Flying schools and model clubs need a quadcopter on which pupils learn to fly by the picture in their goggles. They own their fleets, pupils crash them every week, and the clubs pay for every repair.

1. We expect to take 2,000 a year, at a middle price.
2. It flies on 5-inch (127 mm) propellers, with 15 N of thrust from each rotor at full throttle.
3. Power comes from the clubs' four-cell packs: 14.8 V nominal, 16.8 V full, 1550 mAh, XT60 plug. Pack, strap and grip pad weigh 0.19 kg; their seat must bear ten times that weight.
4. A gentle lesson flight lasts at least 6 minutes.
5. It weighs at most 450 g without the pack.
6. With propellers and aerial fitted, but no pack, it fits a case bay 350 by 350 mm and 100 mm high.
7. It takes off from hall floors, asphalt and grass mown to 25 mm, in dry weather.
8. The camera's angle can be set by hand anywhere from level to 40 degrees up, and stays there in flight.
9. After a crash, whatever carries a rotor can be replaced with hex keys and cutters, without soldering and without removing the electronics. A motor can be changed with the electronics in place.
10. It takes the spares that clubs stock: motors with four M3 holes on a 16 mm circle, flight boards on a 30.5 mm square (M3), video transmitters on a 20 mm square (M2), 19 mm wide cameras with M2 side holes, and SMA aerials 78 mm long.
11. It works with analog 5.8 GHz goggles and 2.4 GHz ExpressLRS handsets. A handset switch, or loss of signal, stops all rotors; unplugging the pack isolates everything.
12. The maker is a small model-aircraft workshop. It can pay for a few small moulds but no large tool, and assembles by hand.

The designer's answer:

**What the rotors ask**

With its pack the craft weighs about 0.64 kg, or 6.2 N, so a hover takes 1.6 N a rotor and full throttle gives 60 N, over nine times the weight. Pushing 15 N through a 127 mm disc takes at least 330 W in the air (T^1.5 / √(2ρA)). I choose 2207 outrunners of 2450 rpm per volt, with the propeller directly on the bell. They give 3.9 mN m an ampere, so 45 A makes 0.175 N m, and at 28,000 rpm that is 514 W. The propeller must therefore turn 64 % of the shaft power into ideal thrust, which a thrust stand has to confirm. At that speed the back voltage is 11.4 V, which leaves 3.4 V for losses on a pack at 14.8 V. The rated 25 A gives 0.097 N m; a hover needs only about a tenth of full thrust.

Six minutes from 80 % of 1.55 Ah allows 12.4 A on average. I estimate 12 A in a hover, or 6.2 minutes.

**Four discs round a narrow body**

The motors stand 230 mm apart on the diagonal. A square layout of that diagonal has 163 mm sides, and its discs come within 18 mm of the centreline. They would sweep under the nose of the top plate, which is 19.5 mm wide each side. I spread the X instead: 188 mm across at the front, 180 mm at the rear and 138 mm fore and aft. Neighbouring discs keep at least 11 mm between them, and the body keeps about 7 mm at its closest, beside the rear posts.

The motors sit on top of the arms, so the blades pass about 34 mm above the ground, 9 mm over the grass.

**An arm that breaks alone**

One flat cross would save screws, but one broken limb scraps the whole panel and means stripping the craft. I use four separate arms, each clamped between a bottom and a middle plate by two screws, 35 mm apart at the front and 40 mm at the rear. The roots lie along the body's sides, so the screws stand far enough apart to resist a sideways blow. Both faces of an arm are alike, so a club stocks two kinds, not four.

An arm is 5 mm thick and 14 mm wide where it leaves the middle plate, 78 mm from the motor. There 15 N gives 15 × 78 / 58 = 20 MPa, and the tip rises about 0.3 mm. Moulded glass-filled nylon, at about 6 GPa, would bend nine times as far. So arms and plates are routed from 3K twill carbon-epoxy plate of 55 GPa and 600 MPa. The parts list books them under phenolic laminate, so the order names the carbon plate.

With 42 g at its tip an arm rings near 170 Hz, and a hover turns the propellers at about 150 Hz. That is closer than I like. Balanced propellers and silicone grommets under both boards are my answer, and the gyro signal must be measured.

**Pack above, boards between**

A pack slung below would need legs taller than itself and would take every hard landing. It goes on the top plate, 21 mm ahead of the rotors' centre, where it balances the gear in the tail. Four 35 mm standoffs at nose and tail, and four of 27 mm on the middle plate, carry that plate. The pilot's 2.5 mm grip pad lifts the pack over the screw heads, which stand at most 1.8 mm high.

The speed controller lies under the flight controller on the 30.5 mm square. Their screws are sunk into the underside of the middle plate, so a rear arm slides out beneath them; holes in the arm and bottom plate let a key reach them. The motor pads lie 19.6 mm from the stack's centreline, just outside the upper board's 19 mm edge, so an iron reaches them with the stack in place.

**Standing on rubber**

Four 9.5 mm skids under the arms hold the bottom plate 7 mm off the ground, with its screw heads flush. Skids of 3.5 mm would leave it only 1 mm, and on rough asphalt stones would scrape it. The tie that holds each motor's lead sleeve lies in a deep groove of the skid, 6.5 mm up. The craft stands 95 mm high, within the case.

**Camera and aerial**

Two cheeks hold the camera by one M2 screw each, and friction keeps the angle. The lens itself meets the bottom plate at 24 degrees down and the top plate at 45 up; a notch in the top plate's nose makes room for it.

The aerial screws on to a jack at the tail. Upright, its tip would stand 115 mm high and miss the case. Leaning back 53 degrees it reaches 95 mm, and its cap is well clear of the conducting carbon.

**Current, wires and heat**

Two 12 AWG leads feed the speed controller. Each is tied to a rear standoff, so a tug on the plug does not reach the solder. A 680 µF capacitor takes the spikes. Three 20 AWG wires run along each arm in a flat sleeve. The harness has eight ways, the radio six, the camera five and the 9 V video four, so no two sockets on the flight controller are alike.

Full throttle on all motors may draw 180 A through a plug rated at 60 A. It empties the pack in 31 s, so it can come only in bursts, but at three times the plug's rating these stay open. The flight controller is set to ease it back to 60 A after 2 s, in which the leads' copper warms by about 30 °C; heating tests with repeated bursts have to confirm that time for the plug, or it must be cut. I estimate 40 W of heat in the speed controller during a burst, to be tested; it must not run loaded on a bench without a fan.

**How each family is made**

Plates and arms need only flat cutting, countersinking and, on the arms, a light bevel, which suits 2,000 sets without tooling. Standoffs are turned from 6061-T6 and anodised. The cheeks (PA6-GF30) and skids (EPDM) earn the small moulds. The aerial's holder, with its slanted seat, is sintered in PA12. Both boards are etched and populated FR4. Motors, propellers, camera, radio parts and fasteners are bought.

**On the bench**

The bottom plate lies on a pallet with its screws standing. Long standoffs, arms, middle plate and short standoffs go over them; then motors, skids, transmitter, receiver and capacitor. The boards follow, wired from above, then camera, aerial holder and top plate. Propellers come last.

To change an arm, cut one tie, take out four motor screws and two frame screws, and slide it out. The motor stays on its wires. The new arm needs a new skid.

**Check against the brief**

- 1, price: not costed.
- 2, thrust: to be tested; the propellers are 127 mm.
- 3, pack: 16.8 V and the XT60 are met; the plug's heating in full-throttle bursts is to be tested. The top plate sees about 14 MPa under 19 N, against its 600 MPa, so the seat's load is met.
- 4, endurance: 6.2 minutes estimated, to be tested.
- 5, mass: estimated at 447 g, only 3 g inside the limit, to be weighed. The listed parts make 411 g, carbon's greater density adds 13 g, and I put wires and the boards' components at 23 g.
- 6, case: met, at 315 by 306 by 95 mm.
- 7, ground: met on smooth floors; rough asphalt and grass, where the skids sink, are to be tested.
- 8, camera: the range is met, from 24 down to 45 up; the friction grip is to be tested.
- 9, repair: met by the layout for arms. A motor change needs three solder joints, all reachable.
- 10, spares: met at every mount, with a 16 mm circle for motors, squares of 30.5 and 20 mm for boards and transmitter, 19 mm between the cheeks, and an SMA jack; a flight board of another make may need its harness rewired.
- 11, radio and stopping: the parts match; disarm and loss of signal are to be tested on every craft before propellers go on. Isolation is met, as the XT60 parts both poles of the pack.
- 12, tooling: met, with moulds only for cheeks and skids.

Weak spots remain. There are no propeller guards, which would cost mass and width, so pupils must stand clear. The manual forbids arming until everyone is behind a net or flight line, as is usual with open five-inch propellers. There is no fuse, nor do other craft of this kind carry one. A current limiter is to come in the box, though it isn't in the model yet, and the manual has the first pack after each repair plugged in through it, so that a short burns nothing. Motors and boards are open to water.

The plug's heating tests hold up the release for safety, and the trials on asphalt and grass hold it up for those grounds. Price, thrust, flight time, mass, camera grip, gyro signal, the speed controller's heat and the stop by disarm or loss of signal must be settled before release too.

design.py (build123d, millimetres) builds the pieces and their assembly, and ends with product, the parts list, where each made piece names the folder of its shop programs. Its other words: bodies: what moves as one, the first standing still; joins: how the copies of a body hold; joints: a tree, each at 0 in the pose drawn; holds_by: the pair that keeps a setting, or hand, or load; stops: copies that meet at the end of a range; cables: drawn only; order: each copy with the way it comes from, and how far; show: about six seconds of the product at work; along: threaded on before the wire is fixed; in_place: wound, tied or threaded where it sits; carries: the load of its use; yearly: how many are made in a year; spec: the ratings, loads, sizes and flows of such a product; drives: what moves each axis; tools: tool points with their payload; balances: it walks, flies, swims or balances. Part 1 of 2:

FILE: design.py
"""Five-inch FPV training quadcopter for a 4S battery. The nose points to -y; the pilot's left is +x."""
import functools
import math

from build123d import *


# ---------------------------------------------------------------- frame
PLATE_STOCK = "3K twill carbon-epoxy plate"  # what is ordered and cut: 0/90 lay-up, 55 GPa, 600 MPa; no other stock bears these sections
LAMINATE = "phenolic laminate"
BUTTON_HEAD = 1.65  # ISO 7380 M3
SUNK_M3, SUNK_M2, LEAD_IN = 6.72, 4.48, 0.3  # ISO 10642 heads, flush in the underside so that the craft stands on its skids
SKID_AT, SKID_L, SKID_T, SKID_R, SKID_EDGE_R = -53.5, 21, 9.5, 4, 2.5
SKID_GROOVE_W, SKID_GROOVE_DEEP = 4.2, 7.5  # keeps the arm's tie off the ground
PLATE_T, ARM_T = 2.5, 5
MIDDLE_T = 3
LONG_POST, POST_D = 35, 5.5
SHORT_POST = LONG_POST - ARM_T - MIDDLE_T
POST_CHAMFER, POST_RING_AT, POST_RING_W, POST_RING_DEEP = 0.3, 3, 0.6, 0.2
POST_THREAD, POST_DRILL = 8, 10.5  # depths at each end
M3, M3_CORE, M3_CLEAR, M2, M2_CLEAR = 3, 2.5, 3.2, 2, 2.2
PRESS_NUT_HOLE, PRESS_NUT_D, PRESS_NUT_H = 4.2, 5.6, 1.5  # M3 broaching nut for laminates
PRESS_NUT_SHANK = 4.26  # its 4.7 knurl cuts its own teeth in the hole; drawn as a plain shank
LOCK_NUT_H = 4  # ISO 10511 M3
BOTTOM_Z = SKID_T - PLATE_T
ARM_Z = BOTTOM_Z + PLATE_T
MIDDLE_Z = ARM_Z + ARM_T
DECK_Z = MIDDLE_Z + MIDDLE_T
TOP_Z = ARM_Z + LONG_POST
ROOF_Z = TOP_Z + PLATE_T

# Places on the +x side; the other side mirrors them.
NOSE_POST, FRONT_POST, REAR_POST, TAIL_POST = (14.5, -76), (14.5, -4), (15, 62), (11.5, 106)
FRONT_BOLT, REAR_BOLT = (15, -39), (15, 22)  # second screw of each arm
FRONT_MOTOR, REAR_MOTOR = (94, -69), (90, 69)
FRONT_SWEEP, REAR_SWEEP = -20, 27  # each arm's direction from +x
STACK_Y, STACK_PITCH = 22, 30.5  # standard 30.5 x 30.5 M3 flight stack
STACK_HOLES = [(sx * STACK_PITCH / 2, sy * STACK_PITCH / 2) for sx in (1, -1) for sy in (-1, 1)]
STACK_SCREWS = [(x, STACK_Y + y) for x, y in STACK_HOLES]
STACK_SCREW_L = 25  # sunk in the middle plate so that a rear arm slides out past them
VTX_Y, VTX_PITCH = 84, 20  # standard 20 x 20 M2 transmitter mount
VTX_SCREWS = [(sx * VTX_PITCH / 2, VTX_Y + sy * VTX_PITCH / 2) for sx in (1, -1) for sy in (-1, 1)]
CHEEK_PEG, CHEEK_SCREW = (14.5, -65.5), (13.5, -48)
CHEEK_PEG_HOLE, CHEEK_SCREW_HOLE = 3, 2.4
CHEEK_FOOT, CHEEK_FOOT_SLOT = (10.75, -62), (12, 2.9)  # tab slot in the bottom plate: length, width
STRAP_Y, STRAP_X, STRAP_SLOT = 64.5, 6.5, (5, 2.2)  # slots for the capacitor's tie

# Outlines as corners (x, y, radius), from nose to tail on the +x side.
TOP_EDGE = [(0, -64.5, 8), (8.5, -74, 6), (10.5, -81.5, 4), (19.5, -81.5, 4.8), (19.5, -64, 5), (17, -59.5, 5), (17, -12, 10), (18.6, -4, 10),
            (17.2, 3, 10), (18.6, 32, 150), (17.2, 53, 8), (19.8, 58, 5), (19.8, 66, 3.5), (15, 69, 3), (16.3, 97, 40), (15.5, 112, 4.5), (5.2, 114, 2), (5.2, 101, 5)]
TOP_SIDE_WINDOWS = [[(10.3, -62.5, 1.1), (10.3, -46, 1.1), (5, -57, 1.5)], [(10.3, -36, 1.1), (10.3, -10.5, 1.1), (4, -23, 1.5)]]
TOP_MID_WINDOWS = [[(0, -52.5, 1.2), (5.6, -41, 1.5), (0, -29.5, 1.2)], [(0, -18, 1.2), (6.6, -5.5, 1.5), (0, 6.5, 1.2)],
                   [(2.5, 13.5, 2), (10.2, -1, 1.1), (10.2, 23.5, 3), (0, 31, 9)], [(4.5, 38.5, 4), (10.4, 31.5, 1.1), (10.4, 49.5, 1.2), (0, 48, 20)],
                   [(10.5, 66, 2), (10.5, 92.5, 3)]]
BOTTOM_EDGE = [(0, -78.5, 40), (19.5, -83, 5), (19.5, -54, 2), (32, -53.5, 1.5), (28, -37.5, 3), (21, -35, 6), (21, -17, 3), (24, -13.5, 3),
               (24, -6.5, 3), (21, -3, 3), (21, 24, 6), (31.5, 31.5, 2), (25.5, 43, 2), (19.8, 43, 3), (19.8, 67, 6), (17, 72, 6), (16, 111, 4.5)]
BOTTOM_WINDOWS = [[(6, -66, 2.4), (6, -61, 2.4)],
                  [(8, STRAP_Y - 8, 2), (8, STRAP_Y + 4.5, 2)],  # the capacitor's tie is threaded through this one
                  [(0, -37, 1.5), (6, -22, 2), (0, -7, 1.5)], [(0, 8, 1.5), (6, 22, 2), (0, 36, 1.5)], [(0, 73, 1.5), (6, 84, 2), (0, 95, 1.5)]]
MIDDLE_EDGE = [(0, -44, 20), (21, -49, 4), (21, 42, 10), (19.5, 46, 10), (19.5, 67, 4.4), (12.5, 67, 2), (9.5, 70, 2)]
MIDDLE_WINDOWS = [[(0, -28, 1.5), (7, -18, 2), (0, -8, 1.5)], [(0, 12, 1.5), (7, 22, 2), (0, 32, 1.5)]]

# Arm, about the motor's axis with x outward: one flank from the root to the tip.
ARM_HALF, WAIST_HALF, WAIST_FROM, WAIST_TO, WAIST_BEVEL = 7, 5.8, -41.5, -22.5, 0.7
BEVEL_OFF, BEVEL_INSET = 0.5, 1  # the bevel's tool runs this far off the waist, and stops this far from its ends
ARM_FLANK = [(WAIST_FROM - 1.5, ARM_HALF, 0.8), (WAIST_FROM, WAIST_HALF, 1.2), (WAIST_TO, WAIST_HALF, 1.2), (WAIST_TO + 1.5, ARM_HALF + 0.4, 0.8),
             (-15, 8, 12), (-5, 12.3, 14), (10.5, 12.3, 4), (11, 6.5, 1.5), (16, 5, 2.5)]
ARM_SHAFT_HOLE, MOTOR_BOLT_CIRCLE = 7, 16  # standard 16 x 16 motor mount: four M3 holes, 16 apart across
ROOT_IN, ROOT_OUT, ROOT_SEAM, ROOT_GAP = 9, 21, 1.5, 0.2  # the roots lie along the body's sides and butt at the seam
TIE_AT, TIE_W, TIE_T, TIE_BITE, TIE_HEAD = -50, 3.6, 1, 0.15, (5.4, 3.6, 4.6)
SLEEVE_FROM, SLEEVE_TO, SLEEVE_H, SLEEVE_WALL, SLEEVE_PITCH = -67, -15, 4.6, 0.6, 3.4
SMALL_TIE_W, SMALL_TIE_HEAD = 2.5, (3, 4.4, 4)  # round the capacitor and the battery leads

# ---------------------------------------------------------------- motor: heights from its mounting face
MOTOR = "FPV outrunner motor 2207, 2450 KV, 12N14P, M5 shaft"
BELL_D, BELL_FROM, BELL_SEAM, BELL_RIM, BELL_CROWN, SEAT_D, SEAT_Z = 27.9, 6, 14.5, 15.4, 18.4, 11, 20.3  # the propeller's seat is knurled; drawn plain
SPOKES, SPOKE_W, VENT_FROM, VENT_TO = 10, 1.7, 7, 12.4
BASE_T, BASE_LEG_W, BASE_HUB_D = 4, 5.6, 12
TUBE_D, TUBE_TOP = 10.4, 14.6
BEARING_BORE, BEARING_D, BEARING_W, BEARING_RING = 4, 9, 4, 5.6  # 684ZZ
BEARING_Z = (2.2, TUBE_TOP - BEARING_W)
STATOR_D, STATOR_H, STATOR_Z, TEETH, TOOTH_W, YOKE_D, SHOE_T, SLOT_MOUTH = 22, 7, 6.8, 12, 1.7, 12.4, 0.8, 1.2
TURN_FROM, TURN_W, TURNS, COIL_OVER = 6.5, 0.85, 4, 1.5
POLES, MAGNET_T, MAGNET_ARC, AIR_GAP = 14, 1.6, 21, 0.2
RING_BORE = STATOR_D + 2 * (AIR_GAP + MAGNET_T)
STUD_D, STUD_L = 5, 15  # M5 propeller shaft
FLANGE_D, FLANGE_FROM, FLANGE_TO = 7, TUBE_TOP + 0.5, TUBE_TOP + 1.5  # on the shaft, under the bell
KEEPER_D, KEEPER_L, KEEPER_HEAD = 2.5, 4, 1.4  # screw under the shaft
NUT_AF, NUT_FLANGE, NUT_HEX, NUT_H = 8, 11.8, 5.3, 7.1  # DIN 6926 M5

# ---------------------------------------------------------------- propeller, 5 x 3.5 inch
PROPELLER = "FPV propeller 5 x 3.5 inch, three blades, 5 mm bore, balanced"
BLADES, PROP_PITCH, STEEPEST, CAMBER, TRAILING_EDGE = 3, 89, 28, 0.04, 0.2
HUB_D, HUB_H, HUB_BORE, HUB_DRAFT, ROOT_BLEND = 14, 7.5, 5.1, 1, 0.6
HUB_POCKETS, HUB_POCKET_D, HUB_POCKET_AT, HUB_POCKET_DEEP, HUB_POCKET_R = 6, 2.2, 4.7, 5, 0.6
# radius, leading edge, trailing edge, height of the leading edge, thickness
# The blades rise from the root, so that their pull of 300 N offsets the bending by thrust.
BLADE = [(5, 3.2, -3.2, 5.6, 2.8), (8, 4.4, -4.4, 6, 2.6), (12, 6.4, -6, 6.8, 2.1), (17, 7.8, -7.2, 7.5, 1.8), (24, 8.3, -7.4, 7.6, 1.5), (32, 8.2, -7.1, 7.2, 1.25),
         (40, 7.6, -6.5, 6.7, 1.1), (48, 6.4, -5.7, 6.1, 0.9), (55, 4.3, -5.3, 5.4, 0.7), (59.5, 1.6, -5.5, 4.7, 0.55), (62, -1.4, -5.8, 4, 0.4), (63.2, -4.2, -6, 3.4, 0.3)]
# name, motor, arm's direction, side, hand (1 turns anticlockwise from above), first blade's direction
ROTORS = [("front left", FRONT_MOTOR, FRONT_SWEEP, 1, -1, 29), ("front right", FRONT_MOTOR, FRONT_SWEEP, -1, 1, 72),
          ("rear left", REAR_MOTOR, REAR_SWEEP, 1, 1, 15), ("rear right", REAR_MOTOR, REAR_SWEEP, -1, -1, 72)]

# ---------------------------------------------------------------- flight stack: sizes about its middle
BOARD_T, BOARD_HOLE, BOARD_CORNER = 1.6, 4, 3
ESC_HALF, ESC_FRONT, ESC_REAR = 21.5, -19.5, 19.5
ESC_TAB, ESC_TAB_HALF, ESC_NOTCH, ESC_NOTCH_HALF = 29.5, 14.7, 25, 5.4  # two battery lugs, the capacitor's pads between them
FC_HALF = 19
GROMMET_D, GROMMET_LIP = 6, 1.5
SPACER_D, SPACER_L = 6, 4
GROMMET_H = BOARD_T + 2 * GROMMET_LIP
ESC_Z = DECK_Z + LOCK_NUT_H + GROMMET_LIP
FC_Z = ESC_Z + GROMMET_H + SPACER_L
PHASE_X, PHASE_PITCH, PHASE_HOLE = 19.6, 4, 1.2  # six motor pads on each side
BATTERY_PAD, BATTERY_HOLE = (10, 24), 2.6
CAP_PAD, CAP_HOLE = (2.5, 23), 0.9
SOCKET_DEEP, SOCKET_H, PLUG_OUT, PLUG_GRIP = 4.25, 2.95, 2, 0.04  # JST SH, 1 mm pitch, side entry
ESC_SOCKET = (0, ESC_FRONT + 0.5)  # the middle of each socket's mouth
FC_SOCKETS = {"harness": (-4, -FC_HALF + 0.5), "camera": (6.5, -FC_HALF + 0.5), "video": (4.5, FC_HALF - 0.5), "radio": (-5, FC_HALF - 0.5)}
HARNESS_WAYS, RADIO_WAYS, LEAD_WAYS, VIDEO_WAYS = 8, 6, 5, 4  # no two sockets are alike, and the 9 V video socket is the narrowest, so no other plug enters it
CAP_D, CAP_L, CAP_WIRE, CAP_STUB, CAP_Y = 10, 20, 0.6, 1.5, 55
RX_SIZE, RX_Y, TAPE_T = (11, 17, 3), 61.5, 1
CAP_Z = DECK_Z + TAPE_T + RX_SIZE[2] + CAP_D / 2
VTX_SIDE, VTX_T, VTX_SPACER, VTX_SHIELD, VTX_INLET = 26, 1, 4, (14, 16, 2.5), 11
VTX_Z = ARM_Z + VTX_SPACER

# ---------------------------------------------------------------- camera: sizes along its axis from the pivot
CAMERA = "FPV camera, analog, 19 mm micro size, M12 lens, 5 V 0.6 W"
PIVOT_Y, PIVOT_Z, TILT, LEAST_TILT, MOST_TILT = -61.5, ARM_Z + 16.4, 18, -24, 45
CAM_W, CAM_BACK, CAM_FRONT, CAM_WALL = 19, -5, 6, 1.2
CAM_SOCKET_UP = 6
LENS_D, LENS_FROM, LENS_FRONT, GLASS_D, MOUNT_D, MOUNT_TO = 16.5, 17.5, 22, 10, 15, 13
KNURLS, KNURL_L, PUPIL_D = 48, 1.8, 4
BARREL_D, BARREL_PITCH, BARREL_FROM = 12, 0.5, 3  # standard M12 x 0.5 lens thread
CHEEK_T, CHEEK_FROM, CHEEK_TO, CHEEK_BOSS_D, CHEEK_BOSS_H = 2.5, -72.5, -51.5, 8, 1.5
CHEEK_STUFF, DRAFT, CHEEK_BLEND = "PA6-GF30", 1, 0.7
CHEEK_EYE_D, CHEEK_EYE_AT = 2.4, (1.5, 6.5)  # from the pivot
PIVOT_SCREW_L, PIVOT_RECESS, PIVOT_RECESS_D = 6, 1, 5
RAIL_W, RAIL_H, RAIL_FROM, RAIL_TO, PEG_D, PEG_H = 7, 2.5, -69, -45, 2.7, 1.5  # rail under the top plate
PILOT_D, PILOT_BOSS_FROM, PILOT_BOSS_H, CHEEK_SCREW_L = 1.8, -52.5, 7, 9.5
FOOT_GAP, TAB_DEEP = 0.3, 2  # the standoffs alone set the plates' distance

# ---------------------------------------------------------------- antenna: sizes along its axis from the top plate's face
ANTENNA = "5.8 GHz antenna, right-hand circular, SMA plug, 78 mm"
ANTENNA_Y, ANTENNA_LEAN = 113.5, 53  # in the middle plane
BOOT_D, BOOT_FROM, BOOT_TO, NECK_D, NECK_TO, STEM_D, COLLAR_D, COLLAR_FROM = 9.5, -9.5, 10, 6, 19, 3.8, 4.8, 43
DOME_D, DOME_FROM, DOME_SEAM, DOME_TO, DOME_WALL = 20.5, 50, 53, 68, 1
SMA_D, SMA_PITCH, SMA_AF = 6.35, 0.706, 8  # SMA, 1/4-36 UNS
SMA_HOLE = 6.7  # 0.2 over the standard's, as it is printed
HOLDER_AT, HOLDER_T, HOLDER_W, HOLDER_WALL = -13, 3, 12.5, (3, 10)
JAW_BORE, JAW_D, JAW_H, JAW_PAST = 5.4, 8, 12, 1.2  # open jaws that spring on the tail standoffs and end this far past their middle
HOLDER_LEG, HOLDER_LEG_Y, HOLDER_GAP = (5, 3.5), -1.25, 0.3  # it stands on the bottom plate and stays clear of the top plate
SMA_NUT_T, SMA_THREAD_L, SMA_PLUG_L = 1.6, 8.5, 8
SMA_FLANGE_T, SMA_POCKET_AF, SMA_WASHER_D, SMA_WASHER_T = 2, 8.2, 10, 0.5  # the jack's hexagon lies in a pocket

# ---------------------------------------------------------------- battery plug: heights from the cover's underside
XT60 = "XT60H battery plug, male, with cover, 60 A"
XT_AT, XT_LEAN = (0, 84, ROOF_Z + 15.5), 8
XT_W, XT_D, XT_H, XT_COVER_H, XT_WALL, XT_PITCH, XT_PIN = 16, 8.2, 15.5, 6.5, 0.8, 7.2, 3.5
XT_COLLAR_D, XT_COLLAR_AT, XT_COLLAR_H = 4.6, 9, 2  # holds each pin in the moulding
XT_BAND_H, XT_BAND_OUT = 4.6, 0.15
XT_CUP_AT, XT_CUP_DEEP = 2.5, 3.5  # solder cup
LEAD_D, LEAD_CORE = 4.4, 2.4
LEAD_BEND_Y, LEAD_DROP, LEAD_BARE = 72.5, 14, 8  # its bend behind the rear standoff, its bend under the plug, and its end on the lug
LEAD_Z = ESC_Z + BOARD_T + LEAD_CORE / 2

UP = (Align.CENTER, Align.CENTER, Align.MIN)
DOWN = (Align.CENTER, Align.CENTER, Align.MAX)


def both(*places):
    return [(side * x, y) for x, y in places for side in (1, -1)]


def mirrored(half):
    """A symmetric outline from its corners on the +x side."""
    return half + [(-x, y, r) for x, y, r in reversed(half) if x]


def rounded(corners):
    """A face through corners (x, y, radius)."""
    if sum(a[0] * b[1] - b[0] * a[1] for a, b in zip(corners, corners[1:] + corners[:1])) < 0:
        corners = corners[::-1]
    with BuildSketch() as face:
        Polygon(*[c[:2] for c in corners], align=None)
        for x, y, r in corners:
            if r:
                fillet(face.vertices().sort_by_distance((x, y, 0))[0], r)
    return face.sketch


def turned(points):
    """A half section through points (radius, z), to be revolved about Z."""
    with BuildSketch(Plane.XZ) as face:
        Polygon(*points, align=None)
    return face.sketch


# ================================================================ routed plates
TOP_HOLES = {M3_CLEAR: both(NOSE_POST, FRONT_POST, REAR_POST, TAIL_POST), CHEEK_PEG_HOLE: both(CHEEK_PEG), CHEEK_SCREW_HOLE: both(CHEEK_SCREW)}
BOTTOM_HOLES = {M3_CLEAR: both(NOSE_POST, FRONT_BOLT, FRONT_POST, REAR_BOLT, REAR_POST, TAIL_POST) + STACK_SCREWS, M2_CLEAR: VTX_SCREWS}
MIDDLE_HOLES = {M3_CLEAR: both(FRONT_POST, REAR_POST) + STACK_SCREWS, PRESS_NUT_HOLE: both(FRONT_BOLT, REAR_BOLT)}
BOTTOM_SINKS = {SUNK_M3: both(NOSE_POST, FRONT_BOLT, FRONT_POST, REAR_BOLT, REAR_POST, TAIL_POST), SUNK_M2: VTX_SCREWS}
MIDDLE_SINKS = {SUNK_M3: STACK_SCREWS, M3_CLEAR + 2 * LEAD_IN: both(FRONT_POST, REAR_POST), PRESS_NUT_HOLE + 2 * LEAD_IN: both(FRONT_BOLT, REAR_BOLT)}


def make_top_plate():
    with BuildPart() as plate:
        extrude(rounded(mirrored(TOP_EDGE)), PLATE_T)
        for window in TOP_MID_WINDOWS:
            extrude(rounded(mirrored(window)), PLATE_T, mode=Mode.SUBTRACT)
        for window in TOP_SIDE_WINDOWS:
            for side in (1, -1):
                extrude(rounded([(side * x, y, r) for x, y, r in window]), PLATE_T, mode=Mode.SUBTRACT)
        for d, places in TOP_HOLES.items():
            with Locations(*places):
                Hole(d / 2)
    return plate.part


def make_bottom_plate():
    """Made with its countersinks up, and fitted turned over."""
    with BuildPart() as plate:
        extrude(rounded(mirrored(BOTTOM_EDGE)), PLATE_T)
        for window in BOTTOM_WINDOWS:
            extrude(rounded(mirrored(window)), PLATE_T, mode=Mode.SUBTRACT)
        with BuildSketch():
            with Locations(*both(CHEEK_FOOT)):
                SlotOverall(*CHEEK_FOOT_SLOT, rotation=90)
        extrude(amount=PLATE_T, mode=Mode.SUBTRACT)
        for d, places in BOTTOM_HOLES.items():
            with Locations(*places):
                Hole(d / 2)
        for d, places in BOTTOM_SINKS.items():
            with Locations(*[(x, y, PLATE_T) for x, y in places]):
                Cone(0, d / 2, d / 2, align=DOWN, mode=Mode.SUBTRACT)
    return plate.part


def make_middle_plate():
    """Made with its countersinks up, and fitted turned over."""
    with BuildPart() as plate:
        extrude(rounded(mirrored(MIDDLE_EDGE)), MIDDLE_T)
        for window in MIDDLE_WINDOWS:
            extrude(rounded(mirrored(window)), MIDDLE_T, mode=Mode.SUBTRACT)
        with BuildSketch():
            with Locations(*both((STRAP_X, STRAP_Y))):
                SlotOverall(*STRAP_SLOT, rotation=90)
        extrude(amount=MIDDLE_T, mode=Mode.SUBTRACT)
        for d, places in MIDDLE_HOLES.items():
            with Locations(*places):
                Hole(d / 2)
        for d, places in MIDDLE_SINKS.items():
            with Locations(*[(x, y, MIDDLE_T) for x, y in places]):
                Cone(0, d / 2, d / 2, align=DOWN, mode=Mode.SUBTRACT)
    return plate.part


def on_arm(motor, sweep, x, y):
    """A place of the frame in the coordinates of that arm."""
    p = Vector(x - motor[0], y - motor[1]).rotate(Axis.Z, -sweep)
    return p.X, p.Y


def flank_y(motor, sweep, flank, x):
    """Where the arm's rear (1) or front (-1) flank crosses x."""
    return motor[1] + (x - motor[0]) * math.tan(math.radians(sweep)) + flank * ARM_HALF / math.cos(math.radians(sweep))


FRONT_ARM, REAR_ARM = (FRONT_MOTOR, FRONT_SWEEP), (REAR_MOTOR, REAR_SWEEP)
FRONT_ROOT = [(ROOT_OUT, flank_y(*FRONT_ARM, 1, ROOT_OUT), 8), (ROOT_OUT, ROOT_SEAM, 1), (ROOT_IN, ROOT_SEAM, 2), (ROOT_IN, flank_y(*FRONT_ARM, -1, ROOT_IN), 3)]
REAR_ROOT = [(ROOT_OUT - 1.5, flank_y(*REAR_ARM, 1, ROOT_OUT - 1.5), 5), (ROOT_OUT - 1.5, REAR_POST[1] + 5, 4.4), (ROOT_IN, REAR_POST[1] + 5, 3),
             (ROOT_IN, ROOT_SEAM + ROOT_GAP, 2), (ROOT_OUT, ROOT_SEAM + ROOT_GAP, 1), (ROOT_OUT, flank_y(*REAR_ARM, -1, ROOT_OUT), 8)]
MOTOR_BOLTS = [(sx * MOTOR_BOLT_CIRCLE / 8 ** 0.5, sy * MOTOR_BOLT_CIRCLE / 8 ** 0.5) for sx in (1, -1) for sy in (1, -1)]
FRONT_ROOT_HOLES, REAR_ROOT_HOLES = [on_arm(*FRONT_ARM, *p) for p in (FRONT_BOLT, FRONT_POST)], [on_arm(*REAR_ARM, *p) for p in (REAR_BOLT, REAR_POST)]
FRONT_ARM_HOLES = {M3_CLEAR: MOTOR_BOLTS + FRONT_ROOT_HOLES, ARM_SHAFT_HOLE: [(0, 0)]}
KEY_HOLES = [(x, y) for x, y in STACK_SCREWS if x > 0]  # a hexagon key reaches the stack screws through these
REAR_ARM_HOLES = {M3_CLEAR: MOTOR_BOLTS + REAR_ROOT_HOLES + [on_arm(*REAR_ARM, *p) for p in KEY_HOLES], ARM_SHAFT_HOLE: [(0, 0)]}


def arm_outline(arm, root):
    return rounded([(x, -y, r) for x, y, r in ARM_FLANK] + ARM_FLANK[::-1] + [(*on_arm(*arm, x, y), r) for x, y, r in root])


def arm_plate(arm, root, holes, root_holes):
    """Both faces are alike, so the same arm, turned over, serves the other side."""
    run = WAIST_TO - WAIST_FROM - 2 * BEVEL_INSET
    with BuildPart() as plate:
        extrude(arm_outline(arm, root), ARM_T)
        for d, places in holes.items():
            with Locations(*places):
                Hole(d / 2)
        for face, inward in ((0, 1), (ARM_T, -1)):
            with Locations(*[Plane((x, y, face), z_dir=(0, 0, -inward)) for x, y in root_holes]):
                CounterSinkHole(M3_CLEAR / 2, M3_CLEAR / 2 + LEAD_IN, counter_sink_angle=90)
            for flank in (1, -1):
                for depth in (0, WAIST_BEVEL + BEVEL_OFF / 2):
                    with BuildSketch(Plane.XY.offset(face + inward * depth)):
                        with Locations(((WAIST_FROM + WAIST_TO) / 2, flank * (WAIST_HALF + BEVEL_OFF))):
                            SlotCenterToCenter(run, 2 * (WAIST_BEVEL + BEVEL_OFF - depth))
                loft(ruled=True, mode=Mode.SUBTRACT)
    return plate.part


def make_front_arm():
    return arm_plate(FRONT_ARM, FRONT_ROOT, FRONT_ARM_HOLES, FRONT_ROOT_HOLES)


def make_rear_arm():
    return arm_plate(REAR_ARM, REAR_ROOT, REAR_ARM_HOLES, REAR_ROOT_HOLES)


def make_skid():
    """Its sole lies on z = 0."""
    with BuildPart() as skid:
        with BuildSketch():
            RectangleRounded(SKID_L, 2 * ARM_HALF, SKID_R)
        extrude(amount=SKID_T)
        fillet(skid.edges().group_by(Axis.Z)[0], SKID_EDGE_R)
        with BuildSketch(Plane.XZ):
            with Locations((TIE_AT - SKID_AT, 0)):
                RectangleRounded(SKID_GROOVE_W, 2 * SKID_GROOVE_DEEP, 0.3)
        extrude(amount=ARM_HALF, both=True, mode=Mode.SUBTRACT)
    return skid.part


# ================================================================ standoffs and mounts
def standoff(length):
    r, ring = POST_D / 2, POST_D / 2 - POST_RING_DEEP
    end = [(0, POST_DRILL), (M3_CORE / 2, POST_DRILL - 0.75), (M3_CORE / 2, POST_THREAD), (M3 / 2, POST_THREAD), (M3 / 2, 0), (r - POST_CHAMFER, 0), (r, POST_CHAMFER),
           (r, POST_RING_AT), (ring, POST_RING_AT), (ring, POST_RING_AT + POST_RING_W), (r, POST_RING_AT + POST_RING_W)]
    with BuildPart() as post:
        revolve(turned(end + [(x, length - z) for x, z in reversed(end)]), Axis.Z)
    return post.part


def make_long_standoff():
    return standoff(LONG_POST)


def make_short_standoff():
    return standoff(SHORT_POST)


def make_left_cheek():
    """Camera side plate; x = 0 is the face against the camera, z = 0 the bottom plate's face. It hangs from the top plate."""
    pivot, over, rail, boss = (PIVOT_Y, PIVOT_Z - ARM_Z), LONG_POST + 2, LONG_POST - RAIL_H, LONG_POST - PILOT_BOSS_H
    tab_from, tab_to = [CHEEK_FOOT[1] + end * (CHEEK_FOOT_SLOT[0] - CHEEK_FOOT_SLOT[1]) / 2 for end in (-1, 1)]
    wall = rounded([(CHEEK_FROM, over, 0), (CHEEK_FROM, FOOT_GAP, 1), (tab_from, FOOT_GAP, 0.3), (tab_from, -TAB_DEEP, 0.6), (tab_to, -TAB_DEEP, 0.6),
                    (tab_to, FOOT_GAP, 0.3), (CHEEK_TO, FOOT_GAP, 1), (CHEEK_TO, over, 0)])
    flange = rounded([(RAIL_FROM, over, 0), (RAIL_FROM, rail, 1), (PILOT_BOSS_FROM, rail, 1), (PILOT_BOSS_FROM, boss, 1), (RAIL_TO, boss, 1), (RAIL_TO, over, 0)])
    with BuildPart() as cheek:
        for outline, width in ((wall, CHEEK_T), (flange, RAIL_W)):
            with BuildSketch(Plane.YZ):
                add(outline)
            extrude(amount=width, taper=DRAFT)
        split(bisect_by=Plane.XY.offset(LONG_POST), keep=Keep.BOTTOM)
        outside = cheek.faces().filter_by(Plane.YZ).sort_by(Axis.X)[1]
        fillet([edge for edge in outside.edges() if boss < edge.center().Z < LONG_POST - 0.1 and edge.center().Y > CHEEK_FROM + 1], CHEEK_BLEND)
        with BuildSketch(Plane.YZ):
            with Locations((PIVOT_Y - 1, 6.5)):
                SlotOverall(13, 3, rotation=25)
            with Locations((pivot[0] + CHEEK_EYE_AT[0], pivot[1] + CHEEK_EYE_AT[1])):
                Circle(CHEEK_EYE_D / 2)
        extrude(amount=CHEEK_T, taper=-DRAFT, mode=Mode.SUBTRACT)
        with BuildSketch(Plane.YZ.offset(CHEEK_T)):
            with Locations(pivot):
                Circle(CHEEK_BOSS_D / 2)
        extrude(amount=CHEEK_BOSS_H, taper=DRAFT)
        fillet(cheek.edges(Select.LAST).filter_by(GeomType.CIRCLE).sort_by(Axis.X)[0], CHEEK_BLEND)
        with Locations((CHEEK_PEG[0] - CAM_W / 2, CHEEK_PEG[1], LONG_POST)):
            Cone(PEG_D / 2, PEG_D / 2 - 0.2, PEG_H, align=UP)
        with Locations((CHEEK_SCREW[0] - CAM_W / 2, CHEEK_SCREW[1], LONG_POST)):
            Hole(PILOT_D / 2)
        with Locations(Plane.YZ.offset(CHEEK_T + CHEEK_BOSS_H)):
            with Locations(pivot):
                CounterBoreHole(M2_CLEAR / 2, PIVOT_RECESS_D / 2, PIVOT_RECESS)
    return cheek.part


def make_right_cheek():
    with BuildPart() as cheek:
        mirror(make_left_cheek(), Plane.YZ)
    return cheek.part


ANTENNA_PLACE = Pos(0, ANTENNA_Y, ROOF_Z) * Rot(-ANTENNA_LEAN, 0, 0)
HOLDER_PLACE = Pos(0, TAIL_POST[1], ARM_Z)


def make_antenna_holder():
    """A slanted seat for the SMA jack. It slides down between the tail standoffs, and no frame screw bears on it."""
    seat, top = Plane(HOLDER_PLACE.inverse() * ANTENNA_PLACE).offset(HOLDER_AT), LONG_POST - HOLDER_GAP
    wall_x = TAIL_POST[0] - JAW_D / 2
    with BuildPart() as holder:
        with BuildSketch(seat):
            RectangleRounded(2 * wall_x, HOLDER_W, 1)
        extrude(amount=-HOLDER_T - SMA_FLANGE_T)
        with BuildSketch(Plane.XY.offset(top)):
            with Locations(*both((TAIL_POST[0], 0))):
                Circle(JAW_D / 2)
            with Locations(*both((wall_x, JAW_D / 4 - HOLDER_WALL[1] / 2))):
                RectangleRounded(*HOLDER_WALL, 1)
            Rectangle(2 * (TAIL_POST[0] + JAW_PAST), 2 * HOLDER_WALL[1], mode=Mode.INTERSECT)
        extrude(amount=-JAW_H)
        with BuildSketch():
            with Locations((0, HOLDER_LEG_Y)):
                RectangleRounded(*HOLDER_LEG, 1)
        extrude(amount=top - JAW_H + 2)
        with Locations(*[Plane((x, y, top - JAW_H), z_dir=(0, 0, -1)) for x, y in both((TAIL_POST[0], 0))]):
            CounterSinkHole(JAW_BORE / 2, JAW_BORE / 2 + LEAD_IN, counter_sink_angle=90)
        with Locations(seat):
            Hole(SMA_HOLE / 2, HOLDER_T)
        with BuildSketch(seat.offset(-HOLDER_T)):
            RegularPolygon(SMA_POCKET_AF / 2, 6, major_radius=False)
        extrude(amount=-2 * SMA_FLANGE_T, mode=Mode.SUBTRACT)
    return holder.part


# ================================================================ bought: propellers
def blade_section(row, hand):
    """A cambered aerofoil with a round nose and the NACA four-digit thickness."""
    r, lead, trail, high, thick = row
    chord, slope = lead - trail, min(PROP_PITCH / (2 * math.pi * r), math.tan(math.radians(STEEPEST)))

    def skin(t, side):
        half = 5 * (thick - 0.3 * TRAILING_EDGE) * (0.2969 * t ** 0.5 - 0.126 * t - 0.3516 * t ** 2 + 0.2843 * t ** 3 - 0.1036 * t ** 4) + t * TRAILING_EDGE / 2
        normal = Vector(0, hand * (4 * CAMBER * (1 - 2 * t) - slope), 1).normalized()
        return Vector(r, hand * (lead - chord * t), high - chord * t * slope + 4 * CAMBER * chord * t * (1 - t)) + normal * side * half

    points = [skin((k / 6) ** 2, math.copysign(1, k)) for k in range(-6, 7)]
    return Face(Wire([Edge.make_spline(points, parameters=list(range(len(points)))), Edge.make_line(points[-1], points[0])]))


def propeller(hand):
    lean = HUB_H / 2 * math.tan(math.radians(HUB_DRAFT))
    with BuildPart() as blade:
        loft([blade_section(row, hand) for row in BLADE])
    with BuildPart() as pocket:
        Cone(HUB_POCKET_D / 2, HUB_POCKET_D / 2 - 0.1, HUB_POCKET_DEEP, align=UP)
        fillet(pocket.edges().group_by(Axis.Z)[-1], HUB_POCKET_R)
    with BuildPart() as prop:
        revolve(turned([(HUB_BORE / 2 + 0.3, 0), (HUB_D / 2 - lean, 0), (HUB_D / 2, HUB_H / 2), (HUB_D / 2 - lean, HUB_H - 0.3), (HUB_D / 2 - lean - 0.3, HUB_H),
                        (HUB_BORE / 2, HUB_H), (HUB_BORE / 2, 0.3)]), Axis.Z)
        with PolarLocations(0, BLADES):
            add(blade.part)
        blade_edges = prop.faces().filter_by(GeomType.BSPLINE).edges()
        fillet([edge for edge in prop.faces().filter_by(GeomType.CONE).edges() if edge in blade_edges], ROOT_BLEND)
        with PolarLocations(HUB_POCKET_AT, HUB_POCKETS, 30):
            add(pocket.part, mode=Mode.SUBTRACT)
    return prop.part


def make_ccw_propeller():
    return propeller(1)


def make_cw_propeller():
    return propeller(-1)


# ================================================================ boards
def make_esc_board():
    with BuildPart() as board:
        extrude(rounded(mirrored([(ESC_HALF, ESC_FRONT, BOARD_CORNER), (ESC_HALF, ESC_REAR, BOARD_CORNER), (ESC_TAB_HALF, ESC_REAR, 1), (ESC_TAB_HALF, ESC_TAB, 2),
                                  (ESC_NOTCH_HALF, ESC_TAB, 2), (ESC_NOTCH_HALF, ESC_NOTCH, 1)])), BOARD_T)
        for d, places in ((BOARD_HOLE, STACK_HOLES), (BATTERY_HOLE, both(BATTERY_PAD)), (CAP_HOLE, both(CAP_PAD))):
            with Locations(*places):
                Hole(d / 2)
        with GridLocations(2 * PHASE_X, PHASE_PITCH, 2, 6):
            Hole(PHASE_HOLE / 2)
    return board.part


def make_fc_board():
    with BuildPart() as board:
        with BuildSketch():
            RectangleRounded(2 * FC_HALF, 2 * FC_HALF, BOARD_CORNER)
        extrude(amount=BOARD_T)
        with Locations(*STACK_HOLES):
            Hole(BOARD_HOLE / 2)
    return board.part


# ================================================================ bought: the motor
def make_motor_base():
    with BuildPart() as base:
        with BuildSketch():
            Circle(BASE_HUB_D / 2)
            for turn in (45, -45):
                SlotCenterToCenter(MOTOR_BOLT_CIRCLE, BASE_LEG_W, rotation=turn)
        extrude(amount=BASE_T)
        Cylinder(TUBE_D / 2 + 0.5, STATOR_Z, align=UP)
        Cylinder(TUBE_D / 2, TUBE_TOP, align=UP)
        Hole(BEARING_D / 2 - 0.6)
        Cylinder(BEARING_D / 2, BEARING_Z[0] + BEARING_W, align=UP, mode=Mode.SUBTRACT)
        with Locations((0, 0, BEARING_Z[1])):
            Cylinder(BEARING_D / 2, BEARING_W, align=UP, mode=Mode.SUBTRACT)
        with Locations(*MOTOR_BOLTS):
            Hole(M3 / 2)
    return base.part


def make_motor_stator():
    with BuildPart() as stator:
        with BuildSketch(Plane.XY.offset(STATOR_Z)):
            Circle(STATOR_D / 2)
            Circle(STATOR_D / 2 - SHOE_T, mode=Mode.SUBTRACT)
            with PolarLocations(STATOR_D / 2, TEETH, 180 / TEETH):
                Rectangle(3 * SHOE_T, SLOT_MOUTH, mode=Mode.SUBTRACT)
            with PolarLocations((YOKE_D + STATOR_D - SHOE_T) / 4 - 0.1, TEETH):
                Rectangle((STATOR_D - SHOE_T - YOKE_D) / 2 + 0.2, TOOTH_W)
            Circle(YOKE_D / 2)
            Circle(TUBE_D / 2, mode=Mode.SUBTRACT)
        extrude(amount=STATOR_H)
    return stator.part


def make_motor_winding():
    """Twelve coils, each wound round a tooth and fuller toward its shoe."""
    with BuildPart() as coil:
        for k in range(TURNS):
            r = TURN_FROM + k * TURN_W
            for along, less in ((0, 0.5), (0.25, 0), (TURN_W - 0.25, 0)) + (((TURN_W, 0.5),) if k == TURNS - 1 else ()):
                with BuildSketch(Plane.YZ.offset(r + along)):
                    with Locations((0, STATOR_Z + STATOR_H / 2)):
                        SlotOverall(STATOR_H + 2 * COIL_OVER - less, 2 * r * math.tan(math.pi / TEETH) - 0.2 - less, rotation=90)
        loft(ruled=True)
        with Locations((STATOR_D / 2, 0, STATOR_Z)):
            Box(STATOR_D, TOOTH_W, STATOR_H, align=UP, mode=Mode.SUBTRACT)
    with BuildPart() as winding:
        with PolarLocations(0, TEETH):
            add(coil.part)
        low = STATOR_Z - COIL_OVER  # the wires that link the coils run under them
        revolve(turned([(TURN_FROM + 1.2, low - 0.6), (TURN_FROM + 3, low - 0.6), (TURN_FROM + 3, low + 0.5), (TURN_FROM + 1.2, low + 0.5)]), Axis.Z)
    return winding.part


def make_bearing_outer():
    with BuildPart() as ring:
        Cylinder(BEARING_D / 2, BEARING_W, align=UP)
        Hole(BEARING_RING / 2 + 0.05)
        with Locations((0, 0, 0), (0, 0, BEARING_W)):
            Cylinder(BEARING_D / 2 - 0.6, 0.6, mode=Mode.SUBTRACT)  # the shields lie back
    return ring.part


def make_bearing_inner():
    with BuildPart() as ring:
        Cylinder(BEARING_RING / 2, BEARING_W, align=UP)
        Hole(BEARING_BORE / 2)
    return ring.part


def make_motor_bell():
    r, bore, magnet_top = BELL_D / 2, RING_BORE / 2, STATOR_Z + STATOR_H
    with BuildPart() as bell:
        revolve(turned([(STUD_D / 2, FLANGE_TO), (FLANGE_D / 2 + 0.5, FLANGE_TO), (SEAT_D / 2, BELL_CROWN - 1.6), (10.3, BELL_RIM + 0.4),
                        (bore - 1, BELL_SEAM + 0.3), (bore - 1, magnet_top), (bore, magnet_top), (bore, BELL_SEAM), (r - 0.2, BELL_SEAM), (r, BELL_SEAM + 0.2), (r, BELL_RIM - 0.3),
                        (r - 0.5, BELL_RIM + 0.2), (bore, BELL_RIM + 0.3), (10, BELL_CROWN - 1.2), (SEAT_D / 2 + 0.9, BELL_CROWN), (SEAT_D / 2, BELL_CROWN + 0.5),
                        (SEAT_D / 2, SEAT_Z), (STUD_D / 2, SEAT_Z)]), Axis.Z)
        half = math.tan(math.pi / SPOKES)
        vent = [(x, side * (x * half - SPOKE_W / 2), 0.6) for x, side in ((VENT_FROM, -1), (VENT_TO - 0.5, -1), (VENT_TO - 0.5, 1), (VENT_FROM, 1))]
        with BuildSketch(Plane.XY.offset(BELL_SEAM + 0.1)):
            with PolarLocations(0, SPOKES):
                add(rounded(vent[:2] + [(VENT_TO + 0.2, 0, 6)] + vent[2:]))
        extrude(amount=SEAT_Z, mode=Mode.SUBTRACT)
        with BuildSketch(Plane.XY.offset(magnet_top)):
            with PolarLocations(bore - 0.55, POLES, 180 / POLES):
                Rectangle(0.8, 0.9)  # ribs that space the magnets
        extrude(amount=-3)
    return bell.part


def make_motor_ring():
    with BuildPart() as ring:
        with Locations((0, 0, BELL_FROM)):
            Cylinder(BELL_D / 2, BELL_SEAM - BELL_FROM, align=UP)
        chamfer(ring.edges().filter_by(GeomType.CIRCLE), 0.2)
        Hole(RING_BORE / 2)
    return ring.part


def make_motor_magnet():
    r = RING_BORE / 2
    with BuildPart() as magnet:
        revolve(turned([(r - MAGNET_T, STATOR_Z), (r, STATOR_Z), (r, STATOR_Z + STATOR_H), (r - MAGNET_T, STATOR_Z + STATOR_H)]), Axis.Z, MAGNET_ARC)
    return magnet.part


def make_motor_shaft():
    low, top = BEARING_Z[0], SEAT_Z + STUD_L
    with BuildPart() as shaft:
        revolve(turned([(0, low + KEEPER_L + 1), (KEEPER_D / 2, low + KEEPER_L + 1), (KEEPER_D / 2, low), (BEARING_BORE / 2, low), (BEARING_BORE / 2, TUBE_TOP), (BEARING_RING / 2, TUBE_TOP),
                        (BEARING_RING / 2, FLANGE_FROM), (FLANGE_D / 2, FLANGE_FROM), (FLANGE_D / 2, FLANGE_TO), (STUD_D / 2, FLANGE_TO),
                        (STUD_D / 2, top - 0.5), (STUD_D / 2 - 0.5, top), (STUD_D / 2 - 1, top), (0, top - 0.9)]), Axis.Z)
    return shaft.part


def make_motor_keeper():
    with BuildPart() as screw:
        with Locations((0, 0, BEARING_Z[0])):
            Cylinder(BEARING_RING / 2, KEEPER_HEAD, align=DOWN)
            Cylinder(KEEPER_D / 2, KEEPER_L, align=UP)
        with BuildSketch(Plane.XY.offset(BEARING_Z[0] - KEEPER_HEAD)):
            RegularPolygon(0.75, 6, major_radius=False)
        extrude(amount=1, mode=Mode.SUBTRACT)
    return screw.part


def make_prop_nut():
    with BuildPart() as nut:
        with BuildSketch():
            RegularPolygon(NUT_AF / 2, 6, major_radius=False)
        extrude(amount=NUT_HEX)
        Cone(NUT_AF / 2 + 1.2 * NUT_HEX, NUT_AF / 2 - 0.1, NUT_HEX, align=UP, mode=Mode.INTERSECT)
        Cylinder(NUT_AF / 2 - 0.15, NUT_H, align=UP)
        fillet(nut.edges().group_by(Axis.Z)[-1], 1)
        revolve(turned([(0, 0), (NUT_FLANGE / 2, 0), (NUT_FLANGE / 2, 0.8), (NUT_FLANGE / 2 - 0.3, 1.1), (NUT_FLANGE / 2 - 0.8, 1.1), (NUT_FLANGE / 2 - 0.9, 1.5),
                        (NUT_AF / 2 - 0.2, 1.9), (0, 1.9)]), Axis.Z)
        with Locations((0, 0, NUT_H)):
            CounterBoreHole(STUD_D / 2, STUD_D / 2 + 0.3, 0.4)  # the rim is rolled over the nylon insert
    return nut.part


# ================================================================ bought: fasteners and small parts
def screw(d, length, head_d, head_h, key, domed=True):
    with BuildPart() as bolt:
        with BuildSketch(Plane.XZ):
            with BuildLine():
                rim, crown = (head_d / 2, head_h * (0.15 if domed else 0.9)), (head_d * (0.2 if domed else 0.46), head_h)
                Polyline(crown, (0, head_h), (0, -length), (0.38 * d, -length), (d / 2, 0.12 * d - length), (d / 2, 0), (head_d / 2, 0), rim)
                RadiusArc(rim, crown, -0.55 * head_d)
            make_face()
        revolve(axis=Axis.Z)
        with BuildSketch(Plane.XY.offset(head_h)):
            RegularPolygon(key / 2, 6, major_radius=False)
        extrude(amount=-0.6 * head_h, mode=Mode.SUBTRACT)
    return bolt.part


@functools.cache
def make_button_screw(length):
    return screw(M3, length, 5.7, BUTTON_HEAD, 1.95)


@functools.cache
def make_sunk_screw(length, d=M3, head_d=SUNK_M3, key=2):
    with BuildPart() as bolt:
        revolve(turned([(0, 0), (head_d / 2, 0), (d / 2, (d - head_d) / 2), (d / 2, 0.1 * d - length), (0.4 * d, -length), (0, -length)]), Axis.Z)
        with BuildSketch():
            RegularPolygon(key / 2, 6, major_radius=False)
        extrude(amount=-0.55 * key, mode=Mode.SUBTRACT)
    return bolt.part


def make_pivot_screw():
    return screw(M2, PIVOT_SCREW_L, 3.8, 2, 1.5, domed=False)


def make_vtx_screw():
    return make_sunk_screw(10, M2, SUNK_M2, 1.3)


def make_cheek_screw():
    return screw(2.2, CHEEK_SCREW_L, 4.2, 1.8, 1.2)


def tube(outside, bore, length):
    with BuildPart() as part:
        Cylinder(outside / 2, length, align=UP)
        Hole(bore / 2)
    return part.part


def hex_nut(d, flats, high, collar=0):
    with BuildPart() as nut:
        with BuildSketch():
            RegularPolygon(flats / 2, 6, major_radius=False)
        extrude(amount=high)
        if collar:
            Cylinder(flats / 2 - 0.15, high + collar, align=UP)
            fillet(nut.edges().group_by(Axis.Z)[-1], 0.6)
        Hole(d / 2)
    return nut.part


def make_press_nut():
    with BuildPart() as nut:
        Cylinder(PRESS_NUT_D / 2, PRESS_NUT_H, align=UP)
        Cylinder(PRESS_NUT_SHANK / 2, PRESS_NUT_H, align=DOWN)
        Hole(M3 / 2)
    return nut.part


def make_grommet():
    with BuildPart() as grommet:
        with Locations((0, 0, -GROMMET_LIP), (0, 0, BOARD_T)):
            Cylinder(GROMMET_D / 2, GROMMET_LIP, align=UP)
        fillet(grommet.edges().filter_by(GeomType.CIRCLE), 0.4)
        Cylinder(BOARD_HOLE / 2, BOARD_T, align=UP)
        Hole(M3 / 2)
    return grommet.part


def make_sleeve():
    with BuildPart() as sleeve:
        with BuildSketch(Plane.YZ.offset(SLEEVE_FROM)) as section:
            with Locations((0, SLEEVE_H / 2)):
                with GridLocations(SLEEVE_PITCH, 0, 3, 1):
                    Circle(SLEEVE_H / 2)
            with Locations((0, SLEEVE_H / 4)):
                Rectangle(2 * SLEEVE_PITCH, SLEEVE_H / 2)
            with Locations((0, SLEEVE_H / 2 - 0.3)):
                SlotCenterToCenter(2 * SLEEVE_PITCH, SLEEVE_H - 3 * SLEEVE_WALL, mode=Mode.SUBTRACT)
        extrude(amount=SLEEVE_TO - SLEEVE_FROM)
    return sleeve.part

def make_arm_tie():
    """Drawn tight round arm and sleeve, and through the skid's groove; z = 0 is the arm's underside and the head lies on the +y flank."""
    top, low, shoulder = ARM_T + SLEEVE_H - TIE_BITE, SKID_GROOVE_DEEP - SKID_T, SLEEVE_PITCH + SLEEVE_H / 2 - 0.4
    with BuildPart() as tie:
        with BuildSketch(Plane.YZ):
            add(rounded(mirrored([(ARM_HALF + TIE_T, low - TIE_T, 1.2), (ARM_HALF + TIE_T, ARM_T + 0.2, 2), (shoulder + TIE_T - 0.2, top + TIE_T, 3.2)])))
            add(rounded(mirrored([(ARM_HALF, low, 0), (ARM_HALF, ARM_T, 0), (shoulder, top, 2.2)])), mode=Mode.SUBTRACT)
        extrude(amount=TIE_W / 2, both=True)
        with BuildSketch(Plane.XY.offset(low)):
            with Locations((0, ARM_HALF + TIE_HEAD[1] / 2)):
                RectangleRounded(*TIE_HEAD[:2], 0.8)  # ratchet head
        extrude(amount=TIE_HEAD[2])
    return tie.part


def make_lead_tie():
    """Drawn tight slantwise round a battery lead, which runs along y through the origin, and the upright standoff beside it."""
    apart, slant, stretch = REAR_POST[0] - BATTERY_PAD[0], Plane((0, 0, 0), (1, 0, 0), (0, 1, 1)), 2 ** 0.5
    with BuildPart() as tie:
        for more, mode in ((TIE_T, Mode.ADD), (-0.3, Mode.SUBTRACT)):
            post, lead = POST_D / 2 + more, LEAD_D / 2 + more
            for w in (-SMALL_TIE_W / 2 / stretch, SMALL_TIE_W / 2 / stretch):
                with BuildSketch(slant.offset(w)):
                    with BuildLine():
                        outer = Spline(*[(apart + post * math.sin(k * math.pi / 6), -w - post * stretch * math.cos(k * math.pi / 6)) for k in range(7)])
                        inner = Spline(*[(-lead * math.sin(k * math.pi / 6), w + lead * stretch * math.cos(k * math.pi / 6)) for k in range(7)])
                        Line(outer @ 1, inner @ 0)
                        Line(inner @ 1, outer @ 0)
                    make_face()
            loft(ruled=True, mode=mode)
        with Locations(slant):
            with Locations((apart / 2, apart + 0.5)):
                Box(SMALL_TIE_HEAD[2], *SMALL_TIE_HEAD[:2])
        Cylinder(LEAD_D / 2, 4 * apart, rotation=(90, 0, 0), mode=Mode.SUBTRACT)
        with Locations((apart, 0)):
            Cylinder(POST_D / 2, 4 * apart, mode=Mode.SUBTRACT)
    return tie.part


def make_capacitor_tie():
    """Round capacitor and receiver and through the middle plate; z = 0 is the capacitor's axis."""
    low, inside, r = MIDDLE_Z - CAP_Z, STRAP_X - TIE_T / 2, CAP_D / 2
    with BuildPart() as tie:
        with BuildSketch(Plane.XZ):
            add(rounded(mirrored([(inside + TIE_T, low - TIE_T, 1), (inside + TIE_T, -r, 6), (r + TIE_T, -1, 6), (r + TIE_T, r + TIE_T, r + TIE_T - 0.1)])))
            add(rounded(mirrored([(inside, low, 0), (inside, -r, 5), (r, -1, 7), (r, r, r - 0.1)])), mode=Mode.SUBTRACT)
        extrude(amount=SMALL_TIE_W / 2, both=True)
        with Locations((0, 0, low - SMALL_TIE_HEAD[0] / 2)):
            Box(*reversed(SMALL_TIE_HEAD))  # the head lies over the bottom plate's window
    return tie.part


def make_socket(ways):
    """JST SH: the mouth's middle lies over the origin and opens to -y."""
    with BuildPart() as socket:
        with Locations((0, SOCKET_DEEP / 2)):
            Box(ways + 2, SOCKET_DEEP, SOCKET_H, align=UP)
        with Locations((0, 0, SOCKET_H / 2)):
            Box(ways + 0.6, 6, 1.9, mode=Mode.SUBTRACT)
    return socket.part


def make_plug(ways):
    with BuildPart() as plug:
        with Locations((0, 1.5, SOCKET_H / 2)):
            Box(ways + 0.6 + PLUG_GRIP, 3, 1.9)
        with Locations((0, -PLUG_OUT / 2, SOCKET_H / 2)):
            Box(ways + 1.6, PLUG_OUT, 2.6)
    return plug.part


def make_capacitor():
    """Lying along +y from its sealed end. Its legs are cut short: stranded tails lead on to the speed controller, which floats on its grommets."""
    with BuildPart() as can:
        with BuildSketch(Plane.XZ):
            Circle(CAP_D / 2)
        extrude(amount=-CAP_L)
        fillet(can.edges().filter_by(GeomType.CIRCLE), 0.6)
        with BuildSketch(Plane.XZ):
            with GridLocations(2 * CAP_PAD[0], 0, 2, 1):
                Circle(CAP_WIRE / 2)
        extrude(amount=CAP_STUB)
    return can.part


def make_receiver():
    with BuildPart() as receiver:
        Box(*RX_SIZE, align=UP)
        fillet(receiver.edges().filter_by(Axis.Y), 0.8)
    return receiver.part


def make_tape():
    with BuildPart() as tape:
        Box(RX_SIZE[0] - 2, RX_SIZE[1] - 2, TAPE_T, align=UP)
    return tape.part


def make_transmitter():
    with BuildPart() as board:
        with BuildSketch():
            RectangleRounded(VTX_SIDE, VTX_SIDE, 2.5)
        extrude(amount=VTX_T)
        with GridLocations(VTX_PITCH, VTX_PITCH, 2, 2):
            Hole(M2_CLEAR / 2)
        with Locations((0, 0, VTX_T)):
            Box(*VTX_SHIELD, align=UP)
        with Locations((VTX_INLET, 0, VTX_T)):
            Box(SOCKET_H, 6, SOCKET_DEEP, align=UP)  # top-entry socket with its plug
        with Locations((0, VTX_INLET, VTX_T)):
            Cylinder(1.2, 2, align=UP)  # U.FL socket
    return board.part


# ================================================================ bought: camera, looking along +z from its pivot
def make_camera_case():
    with BuildPart() as case:
        with BuildSketch(Plane.XY.offset(CAM_BACK)):
            RectangleRounded(CAM_W, CAM_W, 2.5)
        extrude(amount=CAM_FRONT - CAM_BACK)
        chamfer(case.edges().group_by(Axis.Z)[-1], 1)
        Cylinder(MOUNT_D / 2, MOUNT_TO, align=UP)
        with Locations((0, 0, CAM_BACK + CAM_WALL)):
            Box(CAM_W - 2 * CAM_WALL, CAM_W - 2 * CAM_WALL, 2.2, align=UP, mode=Mode.SUBTRACT)
            Cylinder(BARREL_D / 2, MOUNT_TO - CAM_BACK, align=UP, mode=Mode.SUBTRACT)
        with Locations(Plane.YZ.offset(CAM_W / 2), Plane.YZ.offset(-CAM_W / 2)):
            Cylinder(M2 / 2, CAM_W - BARREL_D + 1, mode=Mode.SUBTRACT)
        with Locations((0, CAM_SOCKET_UP, CAM_BACK)):
            Box(6, SOCKET_H, 2, align=DOWN)  # socket for the lead
    return case.part


def make_camera_sensor():
    with BuildPart() as board:
        with Locations((0, 0, CAM_BACK + CAM_WALL)):
            Box(CAM_W - 2 * CAM_WALL, CAM_W - 2 * CAM_WALL, 1, align=UP)
            Box(7, 7, 2, align=UP)
    return board.part


def make_camera_lens():
    r, glass, pupil = LENS_D / 2, GLASS_D / 2, PUPIL_D / 2
    with BuildPart() as lens:
        revolve(turned([(3, BARREL_FROM), (BARREL_D / 2, BARREL_FROM), (BARREL_D / 2, MOUNT_TO), (r - 0.3, MOUNT_TO), (r - 0.3, MOUNT_TO + 2), (r - 1.5, MOUNT_TO + 2),
                        (r - 1.5, LENS_FROM - 0.5), (r, LENS_FROM), (r, LENS_FRONT - 0.6), (r - 0.6, LENS_FRONT), (glass + 0.3, LENS_FRONT),
                        (glass, LENS_FRONT - 0.4), (glass, LENS_FRONT - 2), (pupil + 0.5, LENS_FRONT - 3), (pupil + 0.5, LENS_FRONT - 2.3),
                        (pupil, LENS_FRONT - 2.3), (pupil, 12), (3, 11)]), Axis.Z)
        with BuildSketch(Plane.XY.offset(LENS_FROM - 0.5)):
            with PolarLocations(r, KNURLS):
                Rectangle(0.4, 0.4, rotation=45)
        extrude(amount=KNURL_L + 0.5, mode=Mode.SUBTRACT)
    return lens.part


def make_camera_glass():
    with BuildPart() as glass:
        with BuildSketch(Plane.XZ):
            with BuildLine():
                Polyline((0, LENS_FRONT + 0.4), (0, LENS_FRONT - 2), (GLASS_D / 2, LENS_FRONT - 2), (GLASS_D / 2, LENS_FRONT - 0.8))
                TangentArc((0, LENS_FRONT + 0.4), (GLASS_D / 2, LENS_FRONT - 0.8), tangent=(1, 0))
            make_face()
        revolve(axis=Axis.Z)
    return glass.part


# ================================================================ bought: antenna and its jack
def make_antenna_stem():
    with BuildPart() as stem:
        revolve(turned([(0, BOOT_FROM + SMA_PLUG_L), (SMA_AF / 2, BOOT_FROM + SMA_PLUG_L), (SMA_AF / 2, BOOT_FROM), (BOOT_D / 2, BOOT_FROM),
                        (BOOT_D / 2, BOOT_TO), (NECK_D / 2, BOOT_TO + 2.5), (NECK_D / 2, NECK_TO), (STEM_D / 2, NECK_TO + 0.4), (STEM_D / 2, COLLAR_FROM),
                        (COLLAR_D / 2, COLLAR_FROM), (COLLAR_D / 2, DOME_FROM - 2), (COLLAR_D / 2 + 1.5, DOME_FROM), (DOME_D / 2, DOME_FROM), (DOME_D / 2, DOME_SEAM - 0.2),
                        (DOME_D / 2 - 0.2, DOME_SEAM), (0, DOME_SEAM)]), Axis.Z)
        fillet(stem.edges().filter_by(GeomType.CIRCLE).filter_by_position(Axis.Z, DOME_FROM, DOME_FROM + 0.1).sort_by(SortBy.RADIUS)[-1], 2)
    return stem.part


def make_antenna_cap():
    with BuildPart() as cap:
        with Locations((0, 0, DOME_SEAM)):
            Cylinder(DOME_D / 2, DOME_TO - DOME_SEAM, align=UP)
            fillet(cap.edges().group_by(Axis.Z)[-1], 2)
            Cylinder(DOME_D / 2 - DOME_WALL, DOME_TO - DOME_SEAM - 1.5 * DOME_WALL, align=UP, mode=Mode.SUBTRACT)
    return cap.part


def make_antenna_element():
    """Three slanted lobes on the coax's end."""
    with BuildPart() as lobe:
        with BuildSketch(Plane((4.4, 0, DOME_SEAM + 7), (1, 0, 0), (0, 1, 1))):
            Circle(4.2)
            Circle(3.4, mode=Mode.SUBTRACT)
        extrude(amount=0.3, both=True)
    with BuildPart() as element:
        with Locations((0, 0, DOME_SEAM)):
            Cylinder(1.8, 10, align=UP)
        with PolarLocations(0, 3):
            add(lobe.part)
    return element.part


def make_antenna_plug():
    with BuildPart() as plug:
        with Locations((0, 0, BOOT_FROM)):
            Cylinder(SMA_AF / 2, SMA_PLUG_L, align=UP)
        with Locations((0, 0, HOLDER_AT + SMA_THREAD_L)):
            Cylinder(SMA_D / 2, SMA_THREAD_L, align=DOWN, mode=Mode.SUBTRACT)
    return plug.part


def make_sma_jack():
    """z = 0 is the face of its flange."""
    with BuildPart() as jack:
        with BuildSketch():
            RegularPolygon(SMA_AF / 2, 6, major_radius=False)
        extrude(amount=-SMA_FLANGE_T)
        Cylinder(SMA_D / 2, HOLDER_T + SMA_THREAD_L, align=UP)
        revolve(turned([(0, -1), (3, -1), (3, -3), (2.6, -3.3), (3, -3.6), (3, -8), (1.6, -9), (1.6, -11), (0, -11)]), Axis.Z)
    return jack.part


# ================================================================ bought: battery plug and leads
def xt_section(inset):
    """XT60: the corners on the minus side are cut off, so that it mates one way only."""
    x, y = XT_W / 2 - inset, XT_D / 2 - inset
    return rounded([(-x, -y, 1), (x - 2.6, -y, 1), (x, 2.4 - y, 1), (x, y - 2.4, 1), (x - 2.6, y, 1), (-x, y, 1)])


def xt_catch():
    """The barbed tongue between the solder cups, on which the cover snaps."""
    with BuildPart() as catch:
        with BuildSketch(Plane.YZ):
            add(rounded(mirrored([(2, XT_COVER_H - 3, 0), (2.8, XT_COVER_H - 1.5, 0), (2.2, XT_COVER_H - 1.5, 0), (2.2, XT_COVER_H, 0)])))
        extrude(amount=0.7, both=True)
    return catch.part
